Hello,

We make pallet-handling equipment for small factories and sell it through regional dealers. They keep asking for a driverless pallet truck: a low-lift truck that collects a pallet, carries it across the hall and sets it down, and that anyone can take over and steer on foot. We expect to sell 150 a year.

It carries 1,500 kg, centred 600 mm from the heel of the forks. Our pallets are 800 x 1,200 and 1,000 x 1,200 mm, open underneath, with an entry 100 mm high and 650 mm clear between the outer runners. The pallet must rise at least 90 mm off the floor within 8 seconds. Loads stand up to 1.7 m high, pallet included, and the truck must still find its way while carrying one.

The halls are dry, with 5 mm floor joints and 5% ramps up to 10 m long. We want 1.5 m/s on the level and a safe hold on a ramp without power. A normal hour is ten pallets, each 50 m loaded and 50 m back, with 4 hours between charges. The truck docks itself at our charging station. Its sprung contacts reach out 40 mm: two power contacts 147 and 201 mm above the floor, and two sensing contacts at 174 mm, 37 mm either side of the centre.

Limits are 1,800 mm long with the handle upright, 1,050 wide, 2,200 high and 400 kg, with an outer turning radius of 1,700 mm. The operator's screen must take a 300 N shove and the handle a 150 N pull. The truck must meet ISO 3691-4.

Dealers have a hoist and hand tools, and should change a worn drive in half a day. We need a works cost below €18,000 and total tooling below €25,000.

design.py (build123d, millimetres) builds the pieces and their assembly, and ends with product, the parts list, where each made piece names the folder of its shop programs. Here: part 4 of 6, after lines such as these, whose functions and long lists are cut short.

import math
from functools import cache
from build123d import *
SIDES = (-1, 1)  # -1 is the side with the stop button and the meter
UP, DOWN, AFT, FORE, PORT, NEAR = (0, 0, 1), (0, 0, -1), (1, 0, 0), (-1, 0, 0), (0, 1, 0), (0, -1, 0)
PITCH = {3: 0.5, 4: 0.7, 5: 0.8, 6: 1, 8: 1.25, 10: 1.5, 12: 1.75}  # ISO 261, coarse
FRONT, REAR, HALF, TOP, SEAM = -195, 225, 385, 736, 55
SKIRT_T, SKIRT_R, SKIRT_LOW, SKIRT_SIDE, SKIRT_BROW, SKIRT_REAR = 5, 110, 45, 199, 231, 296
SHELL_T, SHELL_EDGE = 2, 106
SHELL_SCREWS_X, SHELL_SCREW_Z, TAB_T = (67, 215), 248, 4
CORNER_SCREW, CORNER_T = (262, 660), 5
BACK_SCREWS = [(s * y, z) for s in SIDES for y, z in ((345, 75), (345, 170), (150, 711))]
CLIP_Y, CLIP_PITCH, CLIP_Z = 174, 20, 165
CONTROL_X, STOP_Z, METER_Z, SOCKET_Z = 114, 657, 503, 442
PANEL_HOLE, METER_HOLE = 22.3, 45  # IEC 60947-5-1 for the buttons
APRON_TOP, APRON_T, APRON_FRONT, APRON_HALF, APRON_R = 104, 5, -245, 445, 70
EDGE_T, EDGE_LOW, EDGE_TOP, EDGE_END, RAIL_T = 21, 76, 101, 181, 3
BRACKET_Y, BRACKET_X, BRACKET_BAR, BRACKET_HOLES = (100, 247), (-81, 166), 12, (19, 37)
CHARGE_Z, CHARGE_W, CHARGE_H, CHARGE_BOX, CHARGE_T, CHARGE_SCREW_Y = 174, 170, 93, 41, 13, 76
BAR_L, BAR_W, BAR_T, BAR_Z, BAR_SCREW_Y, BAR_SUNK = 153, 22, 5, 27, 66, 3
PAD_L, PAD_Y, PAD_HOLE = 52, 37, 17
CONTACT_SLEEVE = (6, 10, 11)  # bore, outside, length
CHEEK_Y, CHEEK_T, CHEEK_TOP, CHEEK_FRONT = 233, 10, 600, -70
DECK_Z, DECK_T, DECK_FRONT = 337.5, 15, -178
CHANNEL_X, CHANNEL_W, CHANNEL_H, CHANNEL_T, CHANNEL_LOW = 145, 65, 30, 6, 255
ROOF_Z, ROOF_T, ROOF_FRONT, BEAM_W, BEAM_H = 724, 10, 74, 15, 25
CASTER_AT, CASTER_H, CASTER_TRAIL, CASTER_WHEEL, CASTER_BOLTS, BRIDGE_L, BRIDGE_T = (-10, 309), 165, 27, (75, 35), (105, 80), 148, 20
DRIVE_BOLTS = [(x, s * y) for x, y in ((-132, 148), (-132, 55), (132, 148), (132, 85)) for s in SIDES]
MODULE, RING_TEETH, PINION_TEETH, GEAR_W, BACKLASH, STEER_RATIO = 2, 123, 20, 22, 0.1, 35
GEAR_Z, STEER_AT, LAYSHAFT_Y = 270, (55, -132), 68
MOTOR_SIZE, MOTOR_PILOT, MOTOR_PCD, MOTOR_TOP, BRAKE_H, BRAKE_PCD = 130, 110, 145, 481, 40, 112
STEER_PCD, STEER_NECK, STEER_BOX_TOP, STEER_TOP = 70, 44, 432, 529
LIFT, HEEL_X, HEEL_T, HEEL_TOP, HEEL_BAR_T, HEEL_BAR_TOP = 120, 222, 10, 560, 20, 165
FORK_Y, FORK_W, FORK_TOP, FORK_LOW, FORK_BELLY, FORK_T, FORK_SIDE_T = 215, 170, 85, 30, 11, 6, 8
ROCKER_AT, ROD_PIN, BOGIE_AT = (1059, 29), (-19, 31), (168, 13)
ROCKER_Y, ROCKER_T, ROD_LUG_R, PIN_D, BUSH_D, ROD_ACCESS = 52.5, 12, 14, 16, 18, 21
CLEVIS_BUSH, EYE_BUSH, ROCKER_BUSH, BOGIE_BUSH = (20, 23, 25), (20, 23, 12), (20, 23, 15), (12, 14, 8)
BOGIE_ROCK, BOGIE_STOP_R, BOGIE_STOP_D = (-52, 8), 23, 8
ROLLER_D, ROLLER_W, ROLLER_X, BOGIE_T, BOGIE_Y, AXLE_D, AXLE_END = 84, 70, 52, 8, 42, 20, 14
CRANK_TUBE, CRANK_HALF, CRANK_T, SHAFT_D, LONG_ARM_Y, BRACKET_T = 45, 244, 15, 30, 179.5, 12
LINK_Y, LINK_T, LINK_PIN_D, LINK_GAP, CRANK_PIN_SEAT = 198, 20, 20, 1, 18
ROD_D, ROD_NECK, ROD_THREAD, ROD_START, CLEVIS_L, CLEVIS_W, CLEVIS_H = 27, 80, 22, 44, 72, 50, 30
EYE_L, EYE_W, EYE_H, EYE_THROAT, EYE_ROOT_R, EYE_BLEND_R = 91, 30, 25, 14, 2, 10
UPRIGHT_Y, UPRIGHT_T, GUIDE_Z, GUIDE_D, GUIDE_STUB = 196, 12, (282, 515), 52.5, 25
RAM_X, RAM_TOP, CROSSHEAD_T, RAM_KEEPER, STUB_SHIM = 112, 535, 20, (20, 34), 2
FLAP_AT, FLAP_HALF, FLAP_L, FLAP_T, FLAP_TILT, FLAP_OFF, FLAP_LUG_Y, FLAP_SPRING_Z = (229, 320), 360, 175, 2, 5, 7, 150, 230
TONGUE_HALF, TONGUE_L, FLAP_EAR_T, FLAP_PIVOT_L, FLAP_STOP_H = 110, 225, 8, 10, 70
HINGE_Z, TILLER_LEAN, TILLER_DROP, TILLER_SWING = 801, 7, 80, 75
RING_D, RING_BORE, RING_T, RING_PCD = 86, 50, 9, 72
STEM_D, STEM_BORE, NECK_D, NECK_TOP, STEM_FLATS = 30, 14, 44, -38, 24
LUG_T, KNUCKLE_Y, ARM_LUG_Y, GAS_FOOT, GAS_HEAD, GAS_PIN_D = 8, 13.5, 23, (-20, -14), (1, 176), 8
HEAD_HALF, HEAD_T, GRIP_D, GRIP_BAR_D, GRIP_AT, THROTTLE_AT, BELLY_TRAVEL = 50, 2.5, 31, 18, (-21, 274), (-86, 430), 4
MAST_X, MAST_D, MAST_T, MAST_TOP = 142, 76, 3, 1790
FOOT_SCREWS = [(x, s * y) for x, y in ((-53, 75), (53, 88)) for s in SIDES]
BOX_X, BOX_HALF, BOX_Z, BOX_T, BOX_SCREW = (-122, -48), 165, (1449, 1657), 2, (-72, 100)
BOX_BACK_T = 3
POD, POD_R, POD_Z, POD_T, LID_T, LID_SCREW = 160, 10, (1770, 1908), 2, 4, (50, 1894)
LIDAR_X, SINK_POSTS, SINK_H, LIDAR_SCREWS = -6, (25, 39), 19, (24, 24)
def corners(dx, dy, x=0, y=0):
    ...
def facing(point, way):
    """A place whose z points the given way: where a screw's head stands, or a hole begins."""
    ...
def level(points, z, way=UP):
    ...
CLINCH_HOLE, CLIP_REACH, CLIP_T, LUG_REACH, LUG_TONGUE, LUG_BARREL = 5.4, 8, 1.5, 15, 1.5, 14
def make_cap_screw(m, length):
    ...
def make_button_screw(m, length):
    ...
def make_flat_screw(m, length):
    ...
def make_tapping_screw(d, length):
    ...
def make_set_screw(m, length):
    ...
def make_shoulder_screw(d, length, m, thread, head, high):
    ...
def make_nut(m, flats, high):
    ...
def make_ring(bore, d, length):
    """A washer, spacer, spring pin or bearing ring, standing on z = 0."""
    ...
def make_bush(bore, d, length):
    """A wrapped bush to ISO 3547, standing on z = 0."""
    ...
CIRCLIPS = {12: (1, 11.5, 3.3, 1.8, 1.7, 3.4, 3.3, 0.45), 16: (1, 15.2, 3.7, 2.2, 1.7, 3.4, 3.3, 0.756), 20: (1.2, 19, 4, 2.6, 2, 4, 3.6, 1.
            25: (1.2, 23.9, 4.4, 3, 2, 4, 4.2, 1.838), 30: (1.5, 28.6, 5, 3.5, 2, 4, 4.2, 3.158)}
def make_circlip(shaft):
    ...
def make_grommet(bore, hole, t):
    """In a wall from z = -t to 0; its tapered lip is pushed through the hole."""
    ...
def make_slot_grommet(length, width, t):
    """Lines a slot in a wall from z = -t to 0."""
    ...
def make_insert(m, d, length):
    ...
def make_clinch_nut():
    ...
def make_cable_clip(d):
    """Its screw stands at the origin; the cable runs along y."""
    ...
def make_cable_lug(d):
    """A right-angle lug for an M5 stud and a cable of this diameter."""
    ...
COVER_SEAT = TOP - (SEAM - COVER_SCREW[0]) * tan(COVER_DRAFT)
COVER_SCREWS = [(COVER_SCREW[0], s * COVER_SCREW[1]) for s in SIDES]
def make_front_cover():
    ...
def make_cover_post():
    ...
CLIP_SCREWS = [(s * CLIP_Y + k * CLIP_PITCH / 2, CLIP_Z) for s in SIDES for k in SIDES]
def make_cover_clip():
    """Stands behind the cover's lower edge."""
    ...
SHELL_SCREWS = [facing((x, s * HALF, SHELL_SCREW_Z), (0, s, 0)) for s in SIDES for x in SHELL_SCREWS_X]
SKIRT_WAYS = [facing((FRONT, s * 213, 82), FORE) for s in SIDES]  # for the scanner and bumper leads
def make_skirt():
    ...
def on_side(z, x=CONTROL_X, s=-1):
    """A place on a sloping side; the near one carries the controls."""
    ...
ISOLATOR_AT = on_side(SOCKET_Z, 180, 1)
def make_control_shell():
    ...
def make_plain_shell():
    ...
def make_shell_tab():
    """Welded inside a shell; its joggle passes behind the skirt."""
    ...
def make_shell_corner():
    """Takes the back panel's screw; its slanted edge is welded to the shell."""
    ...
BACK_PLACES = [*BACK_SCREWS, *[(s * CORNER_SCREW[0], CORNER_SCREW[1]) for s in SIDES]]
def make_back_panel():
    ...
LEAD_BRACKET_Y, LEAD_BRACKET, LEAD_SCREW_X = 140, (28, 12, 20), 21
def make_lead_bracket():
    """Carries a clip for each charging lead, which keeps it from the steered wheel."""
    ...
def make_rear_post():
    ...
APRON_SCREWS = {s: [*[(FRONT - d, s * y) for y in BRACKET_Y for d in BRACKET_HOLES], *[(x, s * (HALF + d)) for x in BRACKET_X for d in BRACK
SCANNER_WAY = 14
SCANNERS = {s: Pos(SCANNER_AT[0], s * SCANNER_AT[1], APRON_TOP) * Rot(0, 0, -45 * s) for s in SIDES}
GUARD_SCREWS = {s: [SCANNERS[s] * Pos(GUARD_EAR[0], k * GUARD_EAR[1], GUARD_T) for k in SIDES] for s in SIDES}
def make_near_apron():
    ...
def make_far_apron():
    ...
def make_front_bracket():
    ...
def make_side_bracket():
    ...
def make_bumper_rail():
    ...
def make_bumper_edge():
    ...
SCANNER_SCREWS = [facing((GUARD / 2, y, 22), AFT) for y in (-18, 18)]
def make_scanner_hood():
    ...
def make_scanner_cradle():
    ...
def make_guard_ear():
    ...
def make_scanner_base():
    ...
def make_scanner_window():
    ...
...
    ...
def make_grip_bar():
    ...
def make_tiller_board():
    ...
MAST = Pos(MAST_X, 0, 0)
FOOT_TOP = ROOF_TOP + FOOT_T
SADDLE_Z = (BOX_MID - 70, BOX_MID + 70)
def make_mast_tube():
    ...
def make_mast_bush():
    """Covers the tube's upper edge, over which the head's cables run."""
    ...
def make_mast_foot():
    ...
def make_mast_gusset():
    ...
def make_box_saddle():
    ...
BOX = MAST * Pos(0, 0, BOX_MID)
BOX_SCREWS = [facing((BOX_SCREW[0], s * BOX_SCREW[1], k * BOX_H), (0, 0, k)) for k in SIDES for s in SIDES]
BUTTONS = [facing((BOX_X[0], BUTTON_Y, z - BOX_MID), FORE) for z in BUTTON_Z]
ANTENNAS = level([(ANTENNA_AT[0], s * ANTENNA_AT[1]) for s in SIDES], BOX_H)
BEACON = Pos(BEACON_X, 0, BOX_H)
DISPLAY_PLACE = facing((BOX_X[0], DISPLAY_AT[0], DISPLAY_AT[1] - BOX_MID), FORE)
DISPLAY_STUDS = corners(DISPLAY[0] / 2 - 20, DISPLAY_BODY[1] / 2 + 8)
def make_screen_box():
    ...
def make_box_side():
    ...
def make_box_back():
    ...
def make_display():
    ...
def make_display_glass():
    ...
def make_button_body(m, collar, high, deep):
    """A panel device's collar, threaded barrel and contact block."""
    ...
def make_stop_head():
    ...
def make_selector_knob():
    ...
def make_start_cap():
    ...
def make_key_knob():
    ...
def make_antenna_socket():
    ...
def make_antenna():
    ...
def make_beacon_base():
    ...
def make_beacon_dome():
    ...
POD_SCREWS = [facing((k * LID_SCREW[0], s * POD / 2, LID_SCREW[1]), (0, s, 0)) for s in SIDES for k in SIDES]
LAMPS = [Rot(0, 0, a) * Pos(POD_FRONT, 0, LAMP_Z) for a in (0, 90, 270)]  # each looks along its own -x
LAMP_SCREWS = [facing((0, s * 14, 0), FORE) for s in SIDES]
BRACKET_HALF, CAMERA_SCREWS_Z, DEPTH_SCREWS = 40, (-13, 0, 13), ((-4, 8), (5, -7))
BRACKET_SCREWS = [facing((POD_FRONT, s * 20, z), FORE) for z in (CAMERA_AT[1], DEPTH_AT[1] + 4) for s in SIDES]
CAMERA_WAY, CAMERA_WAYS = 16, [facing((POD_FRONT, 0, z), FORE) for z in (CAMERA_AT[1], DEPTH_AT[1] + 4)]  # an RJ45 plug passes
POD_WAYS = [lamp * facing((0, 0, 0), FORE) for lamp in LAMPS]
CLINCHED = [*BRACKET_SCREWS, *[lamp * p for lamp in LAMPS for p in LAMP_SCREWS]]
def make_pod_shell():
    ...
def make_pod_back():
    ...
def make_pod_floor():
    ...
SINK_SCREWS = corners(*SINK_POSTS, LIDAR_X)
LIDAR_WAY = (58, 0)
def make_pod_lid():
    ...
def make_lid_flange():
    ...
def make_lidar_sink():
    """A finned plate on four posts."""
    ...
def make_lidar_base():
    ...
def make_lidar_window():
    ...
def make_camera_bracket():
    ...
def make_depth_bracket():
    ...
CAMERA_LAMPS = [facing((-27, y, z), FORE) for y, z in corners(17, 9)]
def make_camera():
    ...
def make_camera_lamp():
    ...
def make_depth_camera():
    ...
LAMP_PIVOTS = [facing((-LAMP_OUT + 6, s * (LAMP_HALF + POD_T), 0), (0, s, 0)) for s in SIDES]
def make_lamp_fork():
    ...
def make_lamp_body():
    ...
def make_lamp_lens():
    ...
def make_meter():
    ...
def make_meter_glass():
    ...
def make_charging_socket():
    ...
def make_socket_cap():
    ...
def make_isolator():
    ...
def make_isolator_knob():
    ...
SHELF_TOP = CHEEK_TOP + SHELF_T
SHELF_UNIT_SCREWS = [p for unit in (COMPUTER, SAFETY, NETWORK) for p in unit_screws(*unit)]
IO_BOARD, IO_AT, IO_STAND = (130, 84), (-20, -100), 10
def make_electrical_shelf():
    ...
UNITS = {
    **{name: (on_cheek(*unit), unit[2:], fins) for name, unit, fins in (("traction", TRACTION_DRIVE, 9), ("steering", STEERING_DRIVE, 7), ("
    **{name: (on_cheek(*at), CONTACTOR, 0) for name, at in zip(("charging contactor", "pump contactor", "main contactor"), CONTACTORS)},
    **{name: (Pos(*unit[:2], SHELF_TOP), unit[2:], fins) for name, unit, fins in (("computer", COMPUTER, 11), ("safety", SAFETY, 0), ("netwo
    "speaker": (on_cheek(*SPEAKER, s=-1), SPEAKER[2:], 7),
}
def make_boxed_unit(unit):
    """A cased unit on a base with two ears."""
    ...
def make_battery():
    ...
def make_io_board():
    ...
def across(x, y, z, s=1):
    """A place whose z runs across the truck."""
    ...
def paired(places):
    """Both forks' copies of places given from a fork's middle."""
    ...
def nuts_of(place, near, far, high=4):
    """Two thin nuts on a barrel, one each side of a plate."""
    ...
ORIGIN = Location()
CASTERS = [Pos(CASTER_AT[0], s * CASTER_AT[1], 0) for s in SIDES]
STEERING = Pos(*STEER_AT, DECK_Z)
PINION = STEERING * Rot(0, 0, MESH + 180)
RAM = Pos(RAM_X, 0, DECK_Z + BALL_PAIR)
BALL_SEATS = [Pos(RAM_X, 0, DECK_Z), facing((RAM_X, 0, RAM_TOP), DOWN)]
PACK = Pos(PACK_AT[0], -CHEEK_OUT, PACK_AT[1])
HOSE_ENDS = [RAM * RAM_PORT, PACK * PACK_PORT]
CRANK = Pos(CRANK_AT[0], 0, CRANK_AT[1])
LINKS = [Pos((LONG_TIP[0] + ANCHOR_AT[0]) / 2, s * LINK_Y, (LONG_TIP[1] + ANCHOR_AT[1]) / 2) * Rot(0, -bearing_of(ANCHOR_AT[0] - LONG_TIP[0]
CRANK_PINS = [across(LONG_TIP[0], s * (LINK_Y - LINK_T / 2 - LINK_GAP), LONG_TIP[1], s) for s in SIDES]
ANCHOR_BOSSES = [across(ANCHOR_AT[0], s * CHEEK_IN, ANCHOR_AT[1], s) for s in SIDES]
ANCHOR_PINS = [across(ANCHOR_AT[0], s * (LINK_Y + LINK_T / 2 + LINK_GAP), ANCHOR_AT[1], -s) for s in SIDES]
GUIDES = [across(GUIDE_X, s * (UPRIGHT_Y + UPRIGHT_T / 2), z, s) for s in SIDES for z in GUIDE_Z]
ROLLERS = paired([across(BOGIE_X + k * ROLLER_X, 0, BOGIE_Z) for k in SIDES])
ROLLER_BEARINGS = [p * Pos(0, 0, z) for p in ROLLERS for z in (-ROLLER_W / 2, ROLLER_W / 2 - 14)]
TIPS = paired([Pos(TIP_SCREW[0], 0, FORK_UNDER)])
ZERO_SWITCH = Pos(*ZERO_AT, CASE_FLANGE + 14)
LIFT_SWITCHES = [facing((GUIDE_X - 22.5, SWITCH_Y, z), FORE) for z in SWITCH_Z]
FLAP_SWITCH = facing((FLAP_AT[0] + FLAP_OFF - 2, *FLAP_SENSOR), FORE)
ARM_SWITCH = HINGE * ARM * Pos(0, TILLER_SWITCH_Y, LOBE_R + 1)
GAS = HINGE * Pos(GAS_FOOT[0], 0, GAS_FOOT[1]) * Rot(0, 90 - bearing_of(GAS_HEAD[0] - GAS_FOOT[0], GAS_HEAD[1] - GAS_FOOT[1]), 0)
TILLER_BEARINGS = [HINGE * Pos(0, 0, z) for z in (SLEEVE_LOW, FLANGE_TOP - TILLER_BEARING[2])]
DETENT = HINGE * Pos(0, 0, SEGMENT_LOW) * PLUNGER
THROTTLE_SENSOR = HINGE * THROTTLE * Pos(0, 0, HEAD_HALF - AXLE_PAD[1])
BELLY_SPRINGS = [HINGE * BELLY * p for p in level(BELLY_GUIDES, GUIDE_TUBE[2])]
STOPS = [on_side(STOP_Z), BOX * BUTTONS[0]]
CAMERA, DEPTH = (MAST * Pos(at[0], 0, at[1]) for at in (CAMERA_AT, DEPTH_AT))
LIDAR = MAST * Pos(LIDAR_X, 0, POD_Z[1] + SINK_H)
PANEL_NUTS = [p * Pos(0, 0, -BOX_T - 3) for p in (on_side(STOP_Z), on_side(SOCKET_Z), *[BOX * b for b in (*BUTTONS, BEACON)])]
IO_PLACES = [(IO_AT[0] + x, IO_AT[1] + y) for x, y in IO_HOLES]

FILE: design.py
SLEEVES, SPRING_WASHER = [CHARGER * p for p in level(BAR_STUDS, CHARGE_FACE - BAR_SUNK, DOWN)], (5.1, 9.2, 1.2)
LUGS = [p * Rot(0, 0, 180 * (x < 0)) * Pos(0, 0, CONTACT_SLEEVE[2]) for p, (x, _) in zip(SLEEVES, BAR_STUDS)]
CABLE_CLIPS = [across(x, s * y, z, s) for (x, z), y in ((RIB_CLIP, CRANK_HALF + 1 + BRACKET_T), (LEAD_CLIP, CHEEK_OUT)) for s in SIDES]
LEAD_BRACKET_AT = Pos(FRONT + SKIRT_T, LEAD_BRACKET_Y, CHARGE_Z)
CHARGE_CLIPS = [LEAD_BRACKET_AT * facing((LEAD_SCREW_X, 0, k * LEAD_BRACKET[2] / 2), (0, 0, k)) for k in (1, -1)]
HEEL_WAYS = [facing((HEEL_FACE, s * HEEL_WAY[0], HEEL_WAY[1]), FORE) for s in SIDES]

# Screws by their job: standard, thread, length, places.
# All that turn or shake with the drives, the casters, the carriage and the tiller, and all the mast's, are set with medium-strength thread lock; none is used on the ABS cover.
SCREWS = {
    "Apron screw": ("ISO10642", 4, 12, level(APRON_SCREWS[-1] + APRON_SCREWS[1], APRON_TOP)),
    "Guard screw": ("ISO7380", 4, 8, GUARD_SCREWS[-1] + GUARD_SCREWS[1]),
    "Scanner screw": ("ISO4762", 4, 8, [SCANNERS[s] * p for s in SIDES for p in SCANNER_SCREWS]),
    "Charger screw": ("ISO4762", 5, 55, [CHARGER * p for p in level(CHARGE_SCREWS, CHARGE_FACE - CHARGE_SEAT[1])]),
    "Contact screw": ("ISO10642", 4, 16, [CHARGER * p for p in level(BAR_SCREWS, CHARGE_FACE - BAR_SUNK + BAR_T)]),
    "Contact stud": ("ISO10642", 5, 25, [CHARGER * p for p in level(BAR_STUDS, CHARGE_FACE - BAR_SUNK + BAR_T)]),
    "Clip screw": ("ISO7380", 4, 6, [facing((FRONT + SKIRT_T + 2, y, z), AFT) for y, z in CLIP_SCREWS]),
    "Cover screw": ("ISO7380", 5, 20, level(COVER_SCREWS, COVER_SEAT + 0.1)),
    "Shell screw": ("ISO10642", 4, 10, SHELL_SCREWS),
    "Back screw": ("ISO7380", 5, 12, [facing((REAR + SHELL_T, y, z), AFT) for y, z in BACK_PLACES]),
    "Caster screw": ("ISO4762", 10, 25, [c * p for c in CASTERS for p in level(CASTER_HOLES, CASTER_H - CASTER_PLATE[2], DOWN)]),
    "Drive bolt": ("ISO4762", 12, 30, level(DRIVE_BOLTS, PLATE_LOW - DRIVE_WASHER[2], DOWN)),
    "Slewing screw": ("ISO4762", 8, 35, level(SLEW_SCREWS, DECK_Z)),
    "Ring gear screw": ("ISO4762", 8, 55, level(RING_SCREWS, PLATE_LOW - 9.5)),
    "Motor screw": ("ISO4762", 8, 25, level(MOTOR_SCREWS, DECK_Z + 12)),
    "Brake screw": ("ISO4762", 6, 50, level(BRAKE_SCREWS, MOTOR_TOP + BRAKE_H)),
    "Encoder screw": ("ISO4762", 3, 8, level(ENCODER_SCREWS, MOTOR_TOP + BRAKE_H + 3)),
    "Steering screw": ("ISO4762", 5, 20, [STEERING * p for p in level(STEER_SCREWS, 10)]),
    "Hub screw": ("ISO4762", 10, 30, [AXLE * p for p in level(HUB_SCREWS, -8, DOWN)]),
    "Stop post screw": ("ISO4762", 12, 90, level([STOP_POST_AT], CASE_FLANGE, DOWN)),
    "Pack screw": ("ISO4762", 10, 25, [across(x, -CHEEK_IN, z) for x, z in PACK_SCREWS]),
    "Tip screw": ("ISO10642", 4, 10, paired(level(TIP_SCREWS, FORK_TOP))),
    "Shaft set screw": ("ISO4026", 4, SHAFT_LOCK_L, paired([SHAFT_LOCK])),
    "Anchor set screw": ("ISO4026", 6, ANCHOR_LOCK_L, [p * ANCHOR_LOCK for p in ANCHOR_BOSSES]),
    "Tip sensor screw": ("ISO4762", 3, 25, [t * facing((7, s * 12.7, -22), AFT) for t in TIPS for s in SIDES]),
    "Spring peg screw": ("ISO4762", 5, 10, [facing((HEEL_X, 0, FLAP_SPRING_Z), AFT)]),
    "Flap peg screw": ("ISO7380", 5, 8, [FLAP * facing((FLAP_OFF + FLAP_T, 0, FLAP_PEG), AFT)]),
    "Cable clip screw": ("ISO7380", 4, 8, [p * Pos(0, 0, CLIP_T) for p in CABLE_CLIPS + CHARGE_CLIPS]),
    "Power unit screw": ("ISO4762", 4, 12, POWER_SCREWS),
    "Speaker screw": ("ISO4762", 4, 12, SPEAKER_SCREWS),
    "Shelf unit screw": ("ISO4762", 4, 8, level(SHELF_UNIT_SCREWS, SHELF_TOP + 3)),
    "Shelf screw": ("ISO7380", 5, 12, level(SHELF_SCREWS, SHELF_TOP)),
    "Board screw": ("ISO4762", 3, 8, level(IO_PLACES, CHEEK_TOP + IO_STAND + 1.6)),
    "Battery screw": ("ISO4762", 6, 12, level(BATTERY_SCREWS, DECK_TOP + 3)),
    "Flange screw": ("ISO10642", 6, 20, level(FLANGE_HOLES, HINGE_Z + FLANGE_TOP)),
    "Ring screw": ("ISO10642", 5, 16, level(RING_HOLES, HINGE_Z + FLANGE_TOP + RING_T)),
    "Segment screw": ("ISO10642", 5, 25, level(SEGMENT_SCREWS, HINGE_Z + SEGMENT_LOW, DOWN)),
    "Angle sensor screw": ("ISO4762", 4, 25, level(SENSOR_SCREWS, HINGE_Z + SEGMENT_LOW - SENSOR_T, DOWN)),
    "Hub cap screw": ("ISO7380", 6, 12, [HINGE * across(0, s * (HINGE_HALF + 5), 0, s) for s in SIDES]),
    "Shroud screw": ("ISO7380", 4, 12, [HINGE * ARM * p for p in SHROUD_SCREWS]),
    "Rear shroud screw": ("ISO7380", 3, 8, [HINGE * ARM * SHROUD_BACK_SCREW]),
    "Grip screw": ("ISO4762", 5, 20, [HINGE * p for p in GRIP_SCREWS.values()]),
    "Throttle sensor screw": ("ISO7380", 3, 12, [HINGE * THROTTLE * Pos(*p, HEAD_HALF) for p in THROTTLE_SCREWS]),
    "Lid screw": ("TAPPING", 3.5, 16, [HINGE * p * Pos(0, 0, -5) for p in LID_SCREWS]),
    "Key panel screw": ("TAPPING", 3.5, 32, [HINGE * p for p in DIAL_SCREWS]),
    "Loop screw": ("TAPPING", 2.9, 9.5, [HINGE * elbow(s, 1) * LOOP_SCREW for s in SIDES]),
    "Tiller board screw": ("TAPPING", 2.9, 9.5, [HINGE * TILLER_BOARD_AT * Pos(*p, 1.6) for p in TILLER_HOLES]),
    "Belly switch screw": ("TAPPING", 2.9, 9.5, [HINGE * BELLY * Pos(*p, 3) for p in BELLY_SCREWS]),
    "Mast screw": ("ISO7380", 8, 16, [MAST * p for p in level(FOOT_SCREWS, FOOT_TOP)]),
    "Box screw": ("ISO7380", 3, 6, [BOX * p for p in BOX_SCREWS]),
    "Pod screw": ("ISO7380", 3, 6, [MAST * p for p in POD_SCREWS]),
    "Sink screw": ("ISO4762", 4, 25, [MAST * p for p in level(SINK_SCREWS, POD_Z[1] + SINK_H)]),
    "Lidar screw": ("ISO4762", 3, 16, [LIDAR * p for p in level(corners(*LIDAR_SCREWS), 11)]),
    "Bracket screw": ("ISO7380", 4, 8, [MAST * p * Pos(0, 0, POD_T) for p in BRACKET_SCREWS]),
    "Camera screw": ("ISO4762", 3, 8, [CAMERA * across(0, s * BRACKET_HALF, z, s) for s in SIDES for z in CAMERA_SCREWS_Z]),
    "Depth camera screw": ("ISO4762", 3, 8, [DEPTH * across(x, s * BRACKET_HALF, z, s) for s in SIDES for x, z in DEPTH_SCREWS]),
    "Lamp fork screw": ("ISO7380", 4, 8, [MAST * lamp * p * Pos(0, 0, POD_T) for lamp in LAMPS for p in LAMP_SCREWS]),
    "Lamp pivot screw": ("ISO7380", 4, 8, [MAST * lamp * p for lamp in LAMPS for p in LAMP_PIVOTS]),
}


def screws(name):
    standard, m, length, places = SCREWS[name]
    screw = {"ISO4762": make_cap_screw, "ISO7380": make_button_screw, "ISO10642": make_flat_screw, "ISO4026": make_set_screw, "TAPPING": make_tapping_screw}[standard](m, length)
    return copies(screw, places)


def copies(piece, places):
    return [place * piece for place in places]


if __name__ == "__main__":
    assembly = Compound(children=[
        ORIGIN * make_skirt(),  # Skirt-1
        Pos(0, -CHEEK_Y, 0) * make_pump_cheek(),  # Pump cheek-1
        Pos(0, CHEEK_Y, 0) * make_power_cheek(),  # Power cheek-1
        Pos(0, 0, DECK_Z) * make_deck(),  # Deck-1
        *copies(make_guide_channel(), [Pos(GUIDE_X, s * CHEEK_OUT, CHANNEL_LOW) * Rot(0, 0, 90 + 90 * s) for s in SIDES]),  # Guide channel
        Pos(CHANNEL_X, 0, ROOF_Z) * make_front_beam(),  # Front beam-1
        Pos(REAR, 0, ROOF_Z) * make_rear_beam(),  # Rear beam-1
        Pos(0, 0, ROOF_Z) * make_roof_plate(),  # Roof plate-1
        Pos(0, 0, ROOF_Z) * make_tiller_shelf(),  # Tiller shelf-1
        *copies(make_cover_post(), level(COVER_SCREWS, ROOF_Z)),  # Cover post
        *copies(make_anchor_boss(), ANCHOR_BOSSES),  # Anchor boss
        Pos(CHANNEL_X, SWITCH_Y, SWITCH_Z[0]) * make_switch_bar(),  # Switch bar-1
        *copies(make_caster_bridge(), [c * Pos(0, 0, CASTER_H) for c in CASTERS]),  # Caster bridge
        *copies(make_rear_post(), [Pos(REAR - CHEEK_T, s * BACK_SCREWS[-2][0], 0) for s in SIDES]),  # Rear post
        LEAD_BRACKET_AT * make_lead_bracket(),  # Lead bracket-1
        *copies(make_front_bracket(), [Pos(FRONT, s * y, APRON_TOP - APRON_T) * Rot(0, 0, 180) for s in SIDES for y in BRACKET_Y]),  # Front bracket
        *copies(make_side_bracket(), [Pos(x, s * HALF, APRON_TOP - APRON_T) * Rot(0, 0, 90 * s) for s in SIDES for x in BRACKET_X]),  # Side bracket
        Pos(0, 0, EDGE_LOW) * make_bumper_rail(),  # Bumper rail-1
        Pos(0, 0, EDGE_LOW) * make_bumper_edge(),  # Bumper edge-1
        Pos(0, 0, APRON_TOP) * make_near_apron(),  # Near apron-1
        Pos(0, 0, APRON_TOP) * make_far_apron(),  # Far apron-1
        *copies(make_scanner_hood(), SCANNERS.values()),  # Scanner hood
        *copies(make_scanner_cradle(), SCANNERS.values()),  # Scanner cradle
        *copies(make_guard_ear(), [p * Rot(0, 0, a) for s in SIDES for p, a in zip(GUARD_SCREWS[s], (180, 0))]),  # Guard ear
        *copies(make_scanner_base(), SCANNERS.values()),  # Safety scanner
        *copies(make_scanner_window(), SCANNERS.values()),  # Scanner window
        CHARGER * make_charging_box(),  # Charging box-1
        CHARGER * Pos(0, 0, CHARGE_BOX) * make_charging_block(),  # Charging block-1
        *copies(make_charging_bar(), [CHARGER * Pos(0, k * BAR_Z, CHARGE_FACE - BAR_SUNK) for k in SIDES]),  # Charging bar
        *copies(make_charging_pad(), [CHARGER * Rot(0, 0, a) * Pos(PAD_Y, 0, CHARGE_FACE - BAR_SUNK) for a in (180, 0)]),  # Charging pad
        *copies(make_contact_sleeve(), SLEEVES),  # Contact sleeve
        *copies(make_ring(*SPRING_WASHER), [p * Pos(0, 0, LUG_TONGUE) for p in LUGS]),  # Contact washer
        *copies(make_nut(5, 8, 4.7), [p * Pos(0, 0, LUG_TONGUE + SPRING_WASHER[2]) for p in LUGS]),  # Contact nut
        *copies(make_cable_lug(8), LUGS[:2]),  # Bar lug
        *copies(make_cable_lug(3), LUGS[2:]),  # Pad lug
        ORIGIN * make_front_cover(),  # Front cover-1
        *copies(make_cover_clip(), [Pos(FRONT + SKIRT_T, s * CLIP_Y, CLIP_Z) for s in SIDES]),  # Cover clip
        ORIGIN * make_control_shell(),  # Control shell-1
        ORIGIN * make_plain_shell(),  # Plain shell-1
        *copies(make_shell_tab(), [Pos(x, s * HALF, SHELL_SCREW_Z) * Rot(0, 0, 90 + 90 * s) for s in SIDES for x in SHELL_SCREWS_X]),  # Shell tab
        *copies(make_shell_corner(), [Location(Plane((REAR - CORNER_T / 2, s * CORNER_SCREW[0], CORNER_SCREW[1]), (0, s, 0), (s, 0, 0))) for s in SIDES]),  # Shell corner
        Pos(REAR, 0, 0) * make_back_panel(),  # Back panel-1
        on_side(METER_Z) * make_meter(),  # Battery meter-1
        on_side(METER_Z) * make_meter_glass(),  # Meter glass-1
        ISOLATOR_AT * make_isolator(),  # Battery isolator-1
        ISOLATOR_AT * make_isolator_knob(),  # Isolator knob-1
        *copies(make_ring(METER_HOLE - 1, 54, 6), [p * Pos(0, 0, -SHELL_T - 6) for p in (on_side(METER_Z), ISOLATOR_AT)]),  # Meter nut
        on_side(SOCKET_Z) * make_charging_socket(),  # Charging socket-1
        on_side(SOCKET_Z) * make_socket_cap(),  # Socket cap-1
        *copies(make_button_body(22, 30, 11, 45), STOPS),  # Stop button
        *copies(make_stop_head(), STOPS),  # Stop button head
        on_side(STOP_Z) * make_ring(30.2, 53, 1),  # Stop legend-1
        *copies(make_nut(22, 27, 3), PANEL_NUTS),  # Panel nut

        *copies(make_caster_plate(), CASTERS),  # Caster plate
        *copies(make_caster_fork(), CASTERS),  # Caster fork
        *copies(make_caster_arm(), CASTERS),  # Caster arm
        *copies(make_caster_spring(), [c * CASTER_SPRING_AT for c in CASTERS]),  # Caster spring

        *copies(make_caster_wheel(), [c * across(CASTER_AXLE[0], 0, CASTER_AXLE[1]) for c in CASTERS]),  # Caster wheel

        Pos(0, 0, PLATE_LOW) * make_drive_plate(),  # Drive plate-1
        *copies(make_ring(*DRIVE_WASHER), level(DRIVE_BOLTS, PLATE_LOW, DOWN)),  # Drive washer
        Pos(0, 0, SLEW_LOW) * make_slewing_outer(),  # Slewing outer ring-1
        Pos(0, 0, SLEW_LOW) * make_slewing_inner(),  # Slewing inner ring-1
        Pos(0, 0, GEAR_Z) * Rot(0, 0, MESH + 180 / RING_TEETH) * make_ring_gear(),  # Ring gear-1
        ORIGIN * make_gear_case(),  # Gear case-1
        ORIGIN * make_input_pinion(),  # Input pinion-1
        Pos(0, 0, 272) * make_ring(30.05, 55, 13),  # Input bearing-1
        LAYSHAFT * make_layshaft(),  # Layshaft-1
        *copies(make_ring(15.05, 35, 11), [LAYSHAFT * Pos(0, 0, z) for z in (205, 255)]),  # Layshaft bearing
        AXLE * make_output_shaft(),  # Output shaft-1
        AXLE * Pos(0, 0, 36) * make_ring(30.05, 62, 17.25),  # Wheel side taper bearing-1
        AXLE * Pos(0, 0, 94) * make_ring(20.05, 47, 15.25),  # Outer taper bearing-1
        AXLE * Pos(0, 0, 27) * make_output_seal(),  # Output seal-1
        AXLE * make_wheel_hub(),  # Wheel hub-1
        AXLE * make_drive_tyre(),  # Drive tyre-1
        Pos(0, 0, DECK_Z) * make_traction_motor(),  # Traction motor-1
        Pos(0, 0, DECK_Z) * make_traction_rotor(),  # Traction rotor-1
        Pos(7.5, 0, DECK_Z + SHAFT_END + 22) * make_key(6, 28),  # Motor key-1
        Pos(0, 0, MOTOR_TOP) * make_brake_magnet(),  # Brake magnet-1
        Pos(0, 0, MOTOR_TOP) * make_brake_disc(),  # Brake disc-1
        Pos(4.5, 0, MOTOR_TOP + 12) * make_key(5, 18),  # Brake key-1
        Pos(0, 0, MOTOR_TOP + BRAKE_H) * make_traction_encoder(),  # Traction encoder-1
        STEERING * make_steering_gearbox(),  # Steering gearbox-1
        PINION * make_steering_output(),  # Steering output-1
        Pos(*STEER_AT, STEER_BOX_TOP) * make_steering_motor(),  # Steering motor-1
        Pos(*STEER_AT, STEER_BOX_TOP) * make_steering_rotor(),  # Steering rotor-1
        PINION * Pos(0, 0, PINION_LOW) * make_steering_pinion(),  # Steering pinion-1
        PINION * Pos(KEY_SEAT, 0, PINION_LOW + PINION_HUB[1] / 2) * make_key(*PINION_KEY),  # Pinion key-1
        PINION * Pos(0, 0, PINION_LOW - 1.25) * make_circlip(PINION_BORE),  # Pinion circlip-1
        Pos(*STOP_POST_AT, CASE_FLANGE) * make_stop_post(),  # Stop post-1
        ZERO_SWITCH * make_proximity_switch(12, 95),  # Steering zero switch-1
        *copies(make_proximity_switch(12, 50), LIFT_SWITCHES),  # Lift switch
        FLAP_SWITCH * make_proximity_switch(12, 50),  # Pallet switch-1
        *copies(make_nut(12, 17, 4), [*nuts_of(Pos(*ZERO_AT, 0), PLATE_LOW, DECK_Z), *[q for p in LIFT_SWITCHES for q in nuts_of(p, 10, 15)], *nuts_of(FLAP_SWITCH, 12, 22)]),  # Switch nut

        RAM * make_cylinder_barrel(),  # Cylinder barrel-1
        RAM * make_cylinder_rod(),  # Cylinder rod-1
        *copies(make_ball_seat(), BALL_SEATS),  # Ball seat
        *copies(make_ball_washer(), BALL_SEATS),  # Ball washer
        *copies(make_shoulder_screw(10, KEEPER_L, 8, 13, 16, 7), level(RAM_SCREWS, DECK_Z + KEEPER_L)),  # Cylinder screw
        RAM * Pos(0, 0, ROD_TOP + CROSSHEAD_SCREW_L) * make_shoulder_screw(10, CROSSHEAD_SCREW_L, 8, 13, 16, 7),  # Crosshead screw-1
        Pos(RAM_X, 0, RAM_TOP + CROSSHEAD_T) * make_ring(10.5, 20, 2),  # Crosshead washer-1
        *copies(make_hose_end(), HOSE_ENDS),  # Hose end
        PACK * make_pack_manifold(),  # Pump manifold-1
        PACK * make_pack_motor(),  # Pump motor-1
        PACK * make_pack_tank(),  # Oil tank-1

        Pos(HEEL_FACE, 0, 0) * make_heel_bar(),  # Heel bar-1
        Pos(HEEL_FACE, 0, 0) * make_heel_plate(),  # Heel plate-1
        *copies(make_fork_top(), paired([Pos(0, 0, FORK_TOP)])),  # Fork top
        *copies(make_near_fork_side(), paired([ORIGIN])),  # Near fork side
        *copies(make_far_fork_side(), paired([ORIGIN])),  # Far fork side
        *copies(make_lead_conduit(), [facing((CONDUIT_X[0], s * (FORK_Y + CONDUIT_Y), FORK_UNDER - CONDUIT[0] / 2), AFT) for s in SIDES]),  # Lead conduit
        *copies(make_upright(), [Pos(0, s * UPRIGHT_Y, 0) for s in SIDES]),  # Upright
        Pos(0, 0, RAM_TOP) * make_crosshead(),  # Crosshead-1
        *copies(make_crosshead_rib(), [Pos(0, s * RIB_Y, 0) for s in SIDES]),  # Crosshead rib
        Pos(0, 0, RIB_LOW) * make_cross_tie(),  # Cross tie-1
        *copies(make_crank_bracket(), [CRANK * Pos(0, s * (CRANK_HALF + 1 + BRACKET_T / 2), 0) for s in SIDES]),  # Crank bracket
        *copies(make_flap_lug(), [Pos(FLAP_AT[0], s * FLAP_LUG_Y, FLAP_AT[1]) for s in SIDES]),  # Flap lug
        ORIGIN * make_flap_stop(),  # Flap stop-1
        *copies(make_roller_stub(), GUIDES),  # Roller stub
        *copies(make_ring(GUIDE_STUB + 0.1, 35, STUB_SHIM), GUIDES),  # Stub shim
        *copies(make_guide_roller(), GUIDES),  # Guide roller
        *copies(make_tip_bracket(), TIPS),  # Tip bracket
        *copies(make_tip_sensor(), TIPS),  # Tip sensor
        FLAP * make_pallet_flap(),  # Pallet flap-1
        *copies(make_flap_ear(), [FLAP * Pos(0, s * (FLAP_LUG_Y + (HEEL_T + FLAP_PIVOT_L) / 2), 0) for s in SIDES]),  # Flap ear
        *copies(make_shoulder_screw(6, FLAP_PIVOT_L, 5, 9.5, 10, 4.5), [across(FLAP_AT[0], s * (FLAP_LUG_Y + HEEL_T / 2 + FLAP_PIVOT_L), FLAP_AT[1], s) for s in SIDES]),  # Flap pivot
        facing((HEEL_X, 0, FLAP_SPRING_Z), AFT) * make_flap_spring(),  # Flap spring-1
        FLAP * facing((FLAP_OFF, 0, FLAP_PEG), FORE) * make_nut(5, 8, 4.7),  # Flap peg nut-1

        CRANK * across(0, 0, 0) * make_crank_tube(),  # Crank tube-1
        *copies(make_short_arm(), paired([CRANK])),  # Short arm
        *copies(make_long_arm(), [CRANK * Pos(0, s * LONG_ARM_Y, 0) for s in SIDES]),  # Long arm
        *copies(make_bush(SHAFT_D, *CRANK_BUSH), [CRANK * across(0, s * CRANK_HALF, 0, -s) for s in SIDES]),  # Crank bush
        CRANK * across(0, 0, 0) * make_crank_shaft(),  # Crank shaft-1
        *copies(make_circlip(SHAFT_D), [CRANK * across(0, s * (SHAFT_CLIP + 0.05), 0, s) for s in SIDES]),  # Shaft circlip
        *copies(make_connecting_link(), LINKS),  # Connecting link
        *copies(make_bush(LINK_PIN_D, LINK_PIN_D + 3, LINK_T), [p * across(k * LINK_L / 2, -LINK_T / 2, 0) for p in LINKS for k in SIDES]),  # Link bush
        *copies(make_crank_pin(), CRANK_PINS),  # Crank pin
        *copies(make_anchor_pin(), ANCHOR_PINS),  # Anchor pin
        *copies(make_circlip(20), [p * Pos(0, 0, LINK_T + 2 * LINK_GAP + 0.05) for p in CRANK_PINS + ANCHOR_PINS]),  # Link circlip
        *copies(make_bush(*CLEVIS_BUSH), paired([across(ROD_FROM, -CLEVIS_BUSH[2] / 2, ROD_Z)])),  # Clevis bush
        *copies(make_clevis(), paired([Pos(ROD_FROM, 0, ROD_Z)])),  # Clevis
        *copies(make_clevis_pin(), paired([across(ROD_FROM, 0, ROD_Z)])),  # Clevis pin
        *copies(make_circlip(CLEVIS_BUSH[0]), paired([across(ROD_FROM, k * (CLEVIS_W / 2 + 0.15), ROD_Z, k) * Rot(0, 0, 90 + 90 * k) for k in SIDES])),  # Clevis circlip
        *copies(make_push_rod(), paired([facing((ROD_FROM + ROD_START, 0, ROD_Z), AFT)])),  # Push rod
        *copies(make_nut(ROD_THREAD, 32, 11), paired([facing((ROD_FROM + CLEVIS_L, 0, ROD_Z), AFT)])),  # Rod locknut
        *copies(make_rod_eye(), paired([Pos(ROD_TO, 0, ROD_Z)])),  # Rod eye
        *copies(make_rod_pin(), paired([across(ROD_TO, 0, ROD_Z)])),  # Rod pin
        *copies(make_circlip(EYE_BUSH[0]), paired([across(ROD_TO, k * (ROCKER_CLIP + 0.05), ROD_Z, k) * Rot(0, 0, 90 + 90 * k) for k in SIDES])),  # Rod circlip
        *copies(make_bush(*EYE_BUSH), paired([across(ROD_TO, k * EYE_L / 2, ROD_Z, -k) for k in SIDES])),  # Eye bush
        *copies(make_rocker_arm(), paired([Pos(ROCKER_AT[0], k * ROCKER_Y, ROCKER_AT[1]) for k in SIDES])),  # Rocker arm
        *copies(make_rocker_hub(), paired([across(ROCKER_AT[0], 0, ROCKER_AT[1])])),  # Rocker hub
        *copies(make_rocker_shaft(), paired([across(ROCKER_AT[0], 0, ROCKER_AT[1])])),  # Rocker shaft
        *copies(make_bush(*ROCKER_BUSH), paired([across(ROCKER_AT[0], k * HUB_L / 2, ROCKER_AT[1], -k) for k in SIDES])),  # Rocker bush
        *copies(make_bogie_pin(), paired([across(BOGIE_X, 0, BOGIE_Z)])),  # Bogie pin
        *copies(make_circlip(BOGIE_BUSH[0]), paired([across(BOGIE_X, k * (ROCKER_CLIP + 0.05), BOGIE_Z, k) for k in SIDES])),  # Bogie circlip
        *copies(make_bogie_plate(), paired([Pos(BOGIE_X, k * BOGIE_Y, BOGIE_Z) for k in SIDES])),  # Bogie plate
        *copies(make_bush(*BOGIE_BUSH), paired([across(BOGIE_X, k * BOGIE_Y - BOGIE_T / 2, BOGIE_Z) for k in SIDES])),  # Bogie bush
        *copies(make_ring(5, BOGIE_STOP_D, 20), paired([across(BOGIE_X + BOGIE_STOP_R, k * (BOGIE_Y - BOGIE_T / 2), BOGIE_Z, k) for k in SIDES])),  # Bogie stop pin
        *copies(make_roller_axle(), ROLLERS),  # Roller axle
        *copies(make_ring(AXLE_D + 0.1, 28, 3), [p * Pos(0, 0, z) for p in ROLLERS for z in (-ROLLER_W / 2 - 3, ROLLER_W / 2)]),  # Roller shim
        *copies(make_ring(AXLE_D, 28.6, 14), ROLLER_BEARINGS),  # Roller bearing inner
        *copies(make_ring(28.7, 47, 14), ROLLER_BEARINGS),  # Roller bearing outer
        *copies(make_roller_hub(), ROLLERS),  # Roller hub
        *copies(make_roller_tyre(), ROLLERS),  # Roller tyre

        HINGE * Pos(0, 0, FLANGE_TOP) * make_tiller_flange(),  # Tiller flange-1
        HINGE * Pos(0, 0, FLANGE_TOP) * make_bearing_ring(),  # Bearing ring-1
        *copies(make_ring(STEM_D, 39, TILLER_BEARING[2]), TILLER_BEARINGS),  # Stem bearing inner
        *copies(make_ring(39.1, *TILLER_BEARING[1:]), TILLER_BEARINGS),  # Stem bearing outer
        HINGE * make_tiller_stem(),  # Tiller stem-1
        HINGE * Pos(0, 0, SLEEVE_LOW - 1.5) * make_circlip(30),  # Stem circlip-1
        HINGE * Pos(0, 0, LEVER_LOW) * make_stop_lever(),  # Stop lever-1
        HINGE * Pos(0, 0, SEGMENT_LOW) * make_stop_segment(),  # Stop segment-1
        DETENT * make_plunger_body(),  # Ball plunger-1
        DETENT * make_plunger_ball(),  # Plunger ball-1
        HINGE * Pos(0, 0, SEGMENT_LOW) * make_angle_sensor(),  # Tiller angle sensor-1
        HINGE * Pos(0, 0, SEGMENT_LOW - SENSOR_T) * make_ring(STEM_D, 36, SENSOR_T + 0.5),  # Angle sensor rotor-1
        *copies(make_knuckle_lug(), [HINGE * Pos(0, s * KNUCKLE_Y, 0) for s in SIDES]),  # Knuckle lug
        HINGE * HINGE_LOCK * Rot(0, -90, 0) * across(0, 0, 0) * make_hinge_pin(),  # Hinge pin-1
        *copies(make_ring(1.8, 3, 36), [HINGE * HINGE_LOCK * Pos(0, s * KNUCKLE_Y, -18) for s in SIDES]),  # Hinge spring pin
        HINGE * across(GAS_FOOT[0], 0, GAS_FOOT[1]) * make_hinge_stop_pin(),  # Hinge stop pin-1
        *copies(make_hub_cap(), [HINGE * across(0, s * HINGE_HALF, 0, s) for s in SIDES]),  # Hub cap
        HINGE * ARM * make_arm_tube(),  # Arm tube-1
        *copies(make_arm_lug(), [HINGE * ARM * Pos(0, s * ARM_LUG_Y, 0) for s in SIDES]),  # Arm lug
        *copies(make_bush(PIN_D, BUSH_D, LUG_T), [HINGE * across(0, s * ARM_LUG_Y - LUG_T / 2, 0) for s in SIDES]),  # Hinge bush
        HINGE * ARM * Pos(0, 0, SWITCH_PLATE_Z) * make_switch_plate(),  # Switch plate-1
        ARM_SWITCH * make_proximity_switch(8, 40),  # Tiller switch-1
        *copies(make_nut(8, 11, 4), nuts_of(HINGE * ARM * Pos(0, TILLER_SWITCH_Y, SWITCH_PLATE_Z), 0, 3)),  # Tiller switch nut
        HINGE * across(GAS_HEAD[0], 0, GAS_HEAD[1]) * make_gas_spring_pin(),  # Gas spring pin-1
        GAS * make_gas_rod(),  # Gas spring rod-1
        GAS * make_gas_tube(),  # Gas spring tube-1
        HINGE * ARM * make_front_shroud(),  # Front shroud-1
        HINGE * ARM * make_rear_shroud(),  # Rear shroud-1
        HINGE * HEAD * make_tiller_head(),  # Tiller head-1
        HINGE * KEYPAD * make_head_lid(),  # Head lid-1
        HINGE * DIAL * make_key_panel(),  # Key panel-1
        HINGE * READOUT_AT * make_readout(),  # Tiller display-1
        *copies(make_readout_glass(), [HINGE * READOUT_AT * Pos(0, y) for y in READOUT_Y]),  # Tiller display glass
        HINGE * KEY_SWITCH_AT * make_button_body(16, 26, 6, 22),  # Key switch-1
        HINGE * KEY_SWITCH_AT * make_key_knob(),  # Key-1
        *copies(make_button_body(16, 19, 4, 20), [HINGE * p for p in KEYS]),  # Tiller button
        *copies(make_nut(16, 19, 2.5), [HINGE * KEY_SWITCH_AT * Pos(0, 0, -HEAD_T - 2.5), *[HINGE * p * Pos(0, 0, -HEAD_T - 2.5) for p in KEYS]]),  # Button nut
        HINGE * TILLER_BOARD_AT * make_tiller_board(),  # Tiller board-1
        HINGE * BELLY * make_belly_switch(),  # Belly switch-1
        HINGE * BELLY * make_belly_plunger(),  # Belly plunger-1
        HINGE * BELLY * make_belly_button(),  # Belly button-1
        *copies(make_insert(*INSERT), [HINGE * BELLY * p for p in level(BELLY_GUIDES, BELLY_BOSS, DOWN)]),  # Belly insert
        *copies(make_belly_spring(), BELLY_SPRINGS),  # Belly spring
        *copies(make_shoulder_screw(*GUIDE_SCREW, 13, 5.5), [HINGE * BELLY * p for p in level(BELLY_GUIDES, -GUIDE_TUBE[1], DOWN)]),  # Belly guide
        THROTTLE_SENSOR * make_throttle_sensor(),  # Throttle sensor-1
        THROTTLE_SENSOR * make_throttle_rotor(),  # Throttle rotor-1
        HINGE * THROTTLE * make_grip_axle(),  # Grip axle-1
        HINGE * THROTTLE * Pos(*TIE_AT) * make_throttle_rod(),  # Throttle rod-1
        HINGE * Pos(THROTTLE_AT[0], 0, THROTTLE_AT[1]) * make_near_throttle(),  # Near throttle-1
        HINGE * Pos(THROTTLE_AT[0], 0, THROTTLE_AT[1]) * make_far_throttle(),  # Far throttle-1
        HINGE * GRIP_BAR * make_grip_bar(),  # Grip bar-1
        HINGE * HEAD * make_near_cheek(),  # Near cheek-1
        HINGE * HEAD * make_far_cheek(),  # Far cheek-1
        *copies(make_hand_guard(), [HINGE * elbow(s, 1) for s in SIDES]),  # Hand guard
        HINGE * elbow(-1, 2) * make_near_grip(),  # Near grip-1
        HINGE * elbow(1, 2) * make_far_grip(),  # Far grip-1

        MAST * Pos(0, 0, ROOF_TOP) * make_mast_foot(),  # Mast foot-1
        MAST * Pos(0, 0, FOOT_TOP) * make_mast_tube(),  # Mast tube-1
        MAST * Pos(0, 0, MAST_TOP) * make_mast_bush(),  # Mast bush-1
        *copies(make_mast_gusset(), [MAST * Rot(0, 0, a) * Pos(MAST_D / 2, 0, FOOT_TOP) for a in (-90, 0, 90)]),  # Mast gusset
        *copies(make_box_saddle(), [MAST * Pos(0, 0, z) for z in SADDLE_Z]),  # Box saddle
        BOX * make_box_back(),  # Box back-1
        BOX * make_screen_box(),  # Screen box-1
        *copies(make_box_side(), [BOX * Pos(0, s * (BOX_HALF - BOX_T / 2), 0) for s in SIDES]),  # Box side
        BOX * DISPLAY_PLACE * make_display(),  # Touch display-1
        BOX * DISPLAY_PLACE * make_display_glass(),  # Display glass-1
        *copies(make_nut(4, 7, 3.2), [BOX * DISPLAY_PLACE * p for p in level(DISPLAY_STUDS, -BOX_T, DOWN)]),  # Display nut
        BOX * BUTTONS[1] * make_button_body(22, 30, 11, 40),  # Mode selector-1
        BOX * BUTTONS[1] * make_selector_knob(),  # Selector knob-1
        BOX * BUTTONS[2] * make_button_body(22, 30, 13, 40),  # Reset button-1
        BOX * BUTTONS[2] * make_start_cap(),  # Reset cap-1
        *copies(make_antenna_socket(), [BOX * p for p in ANTENNAS]),  # Antenna socket
        *copies(make_antenna(), [BOX * p for p in ANTENNAS]),  # Antenna
        *copies(make_nut(6.35, 7.9, 1.8), [BOX * p * Pos(0, 0, -BOX_T - 1.8) for p in ANTENNAS]),  # Antenna nut
        BOX * BEACON * make_beacon_base(),  # Beacon-1
        BOX * BEACON * make_beacon_dome(),  # Beacon dome-1
        MAST * Pos(0, 0, POD_Z[0]) * make_pod_floor(),  # Pod floor-1
        MAST * make_pod_shell(),  # Pod shell-1
        *copies(make_clinch_nut(), [MAST * p * Pos(0, 0, -POD_T) * Rot(180, 0, 0) for p in CLINCHED]),  # Clinch nut
        MAST * make_pod_back(),  # Pod back-1
        MAST * Pos(0, 0, POD_Z[1]) * make_pod_lid(),  # Pod lid-1
        *copies(make_lid_flange(), [MAST * Pos(0, s * (POD / 2 - POD_T - 0.2 - LID_T / 2), LID_SCREW[1]) for s in SIDES]),  # Lid flange
        MAST * Pos(LIDAR_X, 0, POD_Z[1]) * make_lidar_sink(),  # Lidar sink-1
        LIDAR * make_lidar_base(),  # Lidar-1
        LIDAR * make_lidar_window(),  # Lidar window-1
        CAMERA * make_camera_bracket(),  # Camera bracket-1
        CAMERA * make_camera(),  # Camera-1
        *copies(make_camera_lamp(), [CAMERA * p for p in CAMERA_LAMPS]),  # Camera lamp
        DEPTH * make_depth_bracket(),  # Depth bracket-1
        DEPTH * make_depth_camera(),  # Depth camera-1
        *copies(make_lamp_fork(), [MAST * p for p in LAMPS]),  # Lamp fork
        *copies(make_lamp_body(), [MAST * p for p in LAMPS]),  # Warning projector
        *copies(make_lamp_lens(), [MAST * p for p in LAMPS]),  # Projector lens

        Pos(0, 0, DECK_TOP) * make_battery(),  # Battery-1
        UNITS["traction"][0] * make_boxed_unit("traction"),  # Traction drive-1
        UNITS["steering"][0] * make_boxed_unit("steering"),  # Steering drive-1
        UNITS["converter"][0] * make_boxed_unit("converter"),  # Converter-1
        UNITS["fuses"][0] * make_boxed_unit("fuses"),  # Fuse box-1

        *copies(make_boxed_unit("main contactor"), [on_cheek(*at) for at in CONTACTORS]),  # Contactor
        UNITS["speaker"][0] * make_boxed_unit("speaker"),  # Speaker-1
        Pos(0, 0, CHEEK_TOP) * make_electrical_shelf(),  # Electrical shelf-1
        UNITS["computer"][0] * make_boxed_unit("computer"),  # Navigation computer-1
        UNITS["safety"][0] * make_boxed_unit("safety"),  # Safety controller-1
        UNITS["network"][0] * make_boxed_unit("network"),  # Ethernet switch-1
        *copies(make_ring(3, 4.2, IO_STAND), level(IO_PLACES, CHEEK_TOP)),  # Board standoff
        Pos(*IO_AT, CHEEK_TOP + IO_STAND) * make_io_board(),  # IO board-1
        *copies(make_grommet(17, 22, SKIRT_T), SKIRT_WAYS),  # Skirt grommet
        BOX * facing((BOX_X[1] - BOX_BACK_T, 0, 0), FORE) * make_grommet(21, 24, BOX_BACK_T),  # Box grommet-1
        MAST * Pos(*LIDAR_WAY, POD_Z[1]) * make_grommet(10, 14, LID_T),  # Lid grommet-1
        *copies(make_grommet(5.5, 8, 2 * POD_T), [MAST * p * Pos(0, 0, POD_T) for p in POD_WAYS]),  # Pod grommet
        *copies(make_grommet(CAMERA_WAY - 4, CAMERA_WAY, 2 * POD_T), [MAST * p * Pos(0, 0, POD_T) for p in CAMERA_WAYS]),  # Camera grommet
        *copies(make_grommet(10, SCANNER_WAY, APRON_T), SCANNERS.values()),  # Apron grommet
        *copies(make_grommet(10, 14, HEEL_BAR_T), HEEL_WAYS),  # Heel grommet
        Pos(*TIE_WAY, RIB_LOW) * make_grommet(10, 14, HEEL_T),  # Tie grommet-1
        *copies(make_slot_grommet(*UPPER_WAY[1:], CHEEK_T), [on_cheek(*UPPER_WAY[0], s=s) for s in SIDES]),  # Upper slot grommet
        on_cheek(*LOWER_WAY[0]) * Rot(0, 0, 90) * make_slot_grommet(*LOWER_WAY[1:], CHEEK_T),  # Lower slot grommet-1
        on_cheek(*PUMP_WAY[0], s=-1) * make_slot_grommet(*PUMP_WAY[1:], CHEEK_T),  # Pump slot grommet-1
        on_cheek(*HOSE_WAY, s=-1) * make_grommet(HOSE_WAY_D - 4, HOSE_WAY_D, CHEEK_T),  # Hose grommet-1
        *copies(make_slot_grommet(*DECK_WAY, DECK_T), level(DECK_WAYS, DECK_TOP)),  # Deck grommet
        Pos(*MAST_WAY, ROOF_TOP) * Rot(0, 0, 90) * make_slot_grommet(*MAST_WAY_SIZE, ROOF_T),  # Roof grommet-1
        *copies(make_cable_clip(4), CABLE_CLIPS),  # Cable clip
        *copies(make_cable_clip(8), CHARGE_CLIPS),  # Charging lead clip

        *screws("Apron screw"),  # Apron screw
        *screws("Guard screw"),  # Guard screw
        *screws("Scanner screw"),  # Scanner screw
        *screws("Charger screw"),  # Charger screw
        *screws("Contact screw"),  # Contact screw
        *screws("Contact stud"),  # Contact stud
        *screws("Clip screw"),  # Clip screw
        *screws("Cover screw"),  # Cover screw
        *screws("Shell screw"),  # Shell screw
        *screws("Back screw"),  # Back screw
        *screws("Caster screw"),  # Caster screw
        *screws("Drive bolt"),  # Drive bolt
        *screws("Slewing screw"),  # Slewing screw
        *screws("Ring gear screw"),  # Ring gear screw
        *screws("Motor screw"),  # Motor screw
        *screws("Brake screw"),  # Brake screw
        *screws("Encoder screw"),  # Encoder screw
        *screws("Steering screw"),  # Steering screw
        *screws("Hub screw"),  # Hub screw
        *screws("Stop post screw"),  # Stop post screw
        *screws("Pack screw"),  # Pack screw
        *screws("Tip screw"),  # Tip screw
        *screws("Shaft set screw"),  # Shaft set screw
        *screws("Anchor set screw"),  # Anchor set screw
        *screws("Tip sensor screw"),  # Tip sensor screw
        *screws("Spring peg screw"),  # Spring peg screw
        *screws("Flap peg screw"),  # Flap peg screw
        *screws("Cable clip screw"),  # Cable clip screw
        *screws("Power unit screw"),  # Power unit screw
        *screws("Speaker screw"),  # Speaker screw
        *screws("Shelf unit screw"),  # Shelf unit screw
        *screws("Shelf screw"),  # Shelf screw
        *screws("Board screw"),  # Board screw
        *screws("Battery screw"),  # Battery screw
        *screws("Flange screw"),  # Flange screw
        *screws("Ring screw"),  # Ring screw
        *screws("Segment screw"),  # Segment screw
        *screws("Angle sensor screw"),  # Angle sensor screw
        *screws("Hub cap screw"),  # Hub cap screw
        *screws("Shroud screw"),  # Shroud screw
        *screws("Rear shroud screw"),  # Rear shroud screw
        *screws("Grip screw"),  # Grip screw
        *screws("Throttle sensor screw"),  # Throttle sensor screw
        *screws("Lid screw"),  # Lid screw
        *screws("Key panel screw"),  # Key panel screw
        *screws("Loop screw"),  # Loop screw
        *screws("Tiller board screw"),  # Tiller board screw
        *screws("Belly switch screw"),  # Belly switch screw
        *screws("Mast screw"),  # Mast screw
        *screws("Box screw"),  # Box screw
        *screws("Pod screw"),  # Pod screw
        *screws("Sink screw"),  # Sink screw
        *screws("Lidar screw"),  # Lidar screw
        *screws("Bracket screw"),  # Bracket screw
        *screws("Camera screw"),  # Camera screw
        *screws("Depth camera screw"),  # Depth camera screw
        *screws("Lamp fork screw"),  # Lamp fork screw
        *screws("Lamp pivot screw"),  # Lamp pivot screw
    ])

    def listed(*names):
        """Copies by name: "Deck" is Deck-1, "Upright 2" the second upright, "Eye bush 1-4" the first four bushes."""
        found = []
        for name in names:
            piece, _, last = name.rpartition(" ")
            numbers = [int(n) for n in last.split("-")] if last[0].isdigit() else [1, len(SCREWS[name][3]) if name in SCREWS else 1]
            found += [f"{piece if last[0].isdigit() else name}-{n}" for n in range(numbers[0], numbers[-1] + 1)]
        return found

    def xyz(point):
        return [round(v, 3) for v in (point.position if isinstance(point, Location) else point)]

    def out_of(place):
        return place.z_axis.direction

    def made(material, finish, *names):
        return {name: {"folder": name.lower().replace(" ", "_"), "material": material, "finish": finish} for name in names}

    def bought(name, material, finish, grams, *threads):
        return {"bought": name, "material": material, "finish": finish, "grams": grams, **({"threads": sum(threads, [])} if threads else {})}

    def threads(d, places, depth, pitch=None, male=False):
        return [{"male": male, "d": d, "pitch": pitch or PITCH[d], "from": xyz(p), "to": xyz(p * Pos(0, 0, -depth))} for p in places]

    def barrel(d, pitch, top=0, length=14):
        return threads(d, [Pos(0, 0, top)], length, pitch, True)

    def nut(name, d, pitch, high, grams, material="brass", finish="nickel"):
        return bought(name, material, finish, grams, threads(d, [Pos(0, 0, high)], high, pitch))

    def shoulder_screw(d, length, m, thread, grams):
        return bought(f"shoulder screw ISO 7379 {d} x {length}, M{m}, 12.9", "alloy steel 12.9", "blackened steel", grams, barrel(m, PITCH[m], -length, thread))

    def bush(bore, d, length):
        return bought(f"wrapped composite bush {bore} x {d} x {length}", "mild steel strip with sintered bronze and PTFE lining", "tin-plated steel", round(0.006 * (d * d - bore * bore) * length, 1))

    def circlip(shaft):
        t, groove, *_, grams = CIRCLIPS[shaft]
        return {**bought(f"shaft circlip DIN 471 {shaft} x {t}, groove {groove} x {t + 0.1:.1f}", "spring steel", "blackened spring steel", grams), "flexible": True}

    PAINT, BLACK, RED, GREY = "#585858 paint", "#262626 plastic", "#e01010 plastic", "#4c4c4c plastic"
    GEARBOX = "helical-bevel wheel gearbox 20:1, 90 N m continuous, 400 N m starting and braking, oil filled"
    MOTOR = "servo motor 48 V 1570 W, 3000 rpm, 5 N m"
    GEARMOTOR = "servo motor 48 V 400 W with two-channel absolute safety encoder and planetary gearbox 35:1"
    BRAKE = "spring-applied brake 16 N m, 24 V 30 W"
    SLEWING = "four-point slewing ring 115 x 240 x 30, sealed and greased"
    CYLINDER = "single-acting hydraulic cylinder 40/30 x 120, spigot foot with keeper flange, 160 bar"
    POWER_PACK = "hydraulic power pack 48 V 800 W, 1 cm3/rev, 0.7 L, with check, relief, lowering speed and 24 V lowering valves"
    CASTER = "spring-loaded swivel caster 75 x 35, polyurethane, 165 high, 300 kg, swing arm with 25 travel, 380 N preload, spring 31 N/mm"
    WHEEL, ROLLER = "polyurethane drive wheel 230 x 85, six-hole hub, 1120 kg", "polyurethane load roller 84 x 70, for two 6204 bearings, 500 kg"
    COMBINED = "combined roller bearing 52.5 with press-in stub"
    GAS_SPRING = "gas spring with eyes 8/18, stroke 40, length 193, 550 N"
    STOP = "mushroom emergency stop button 22 mm, 2 NC"
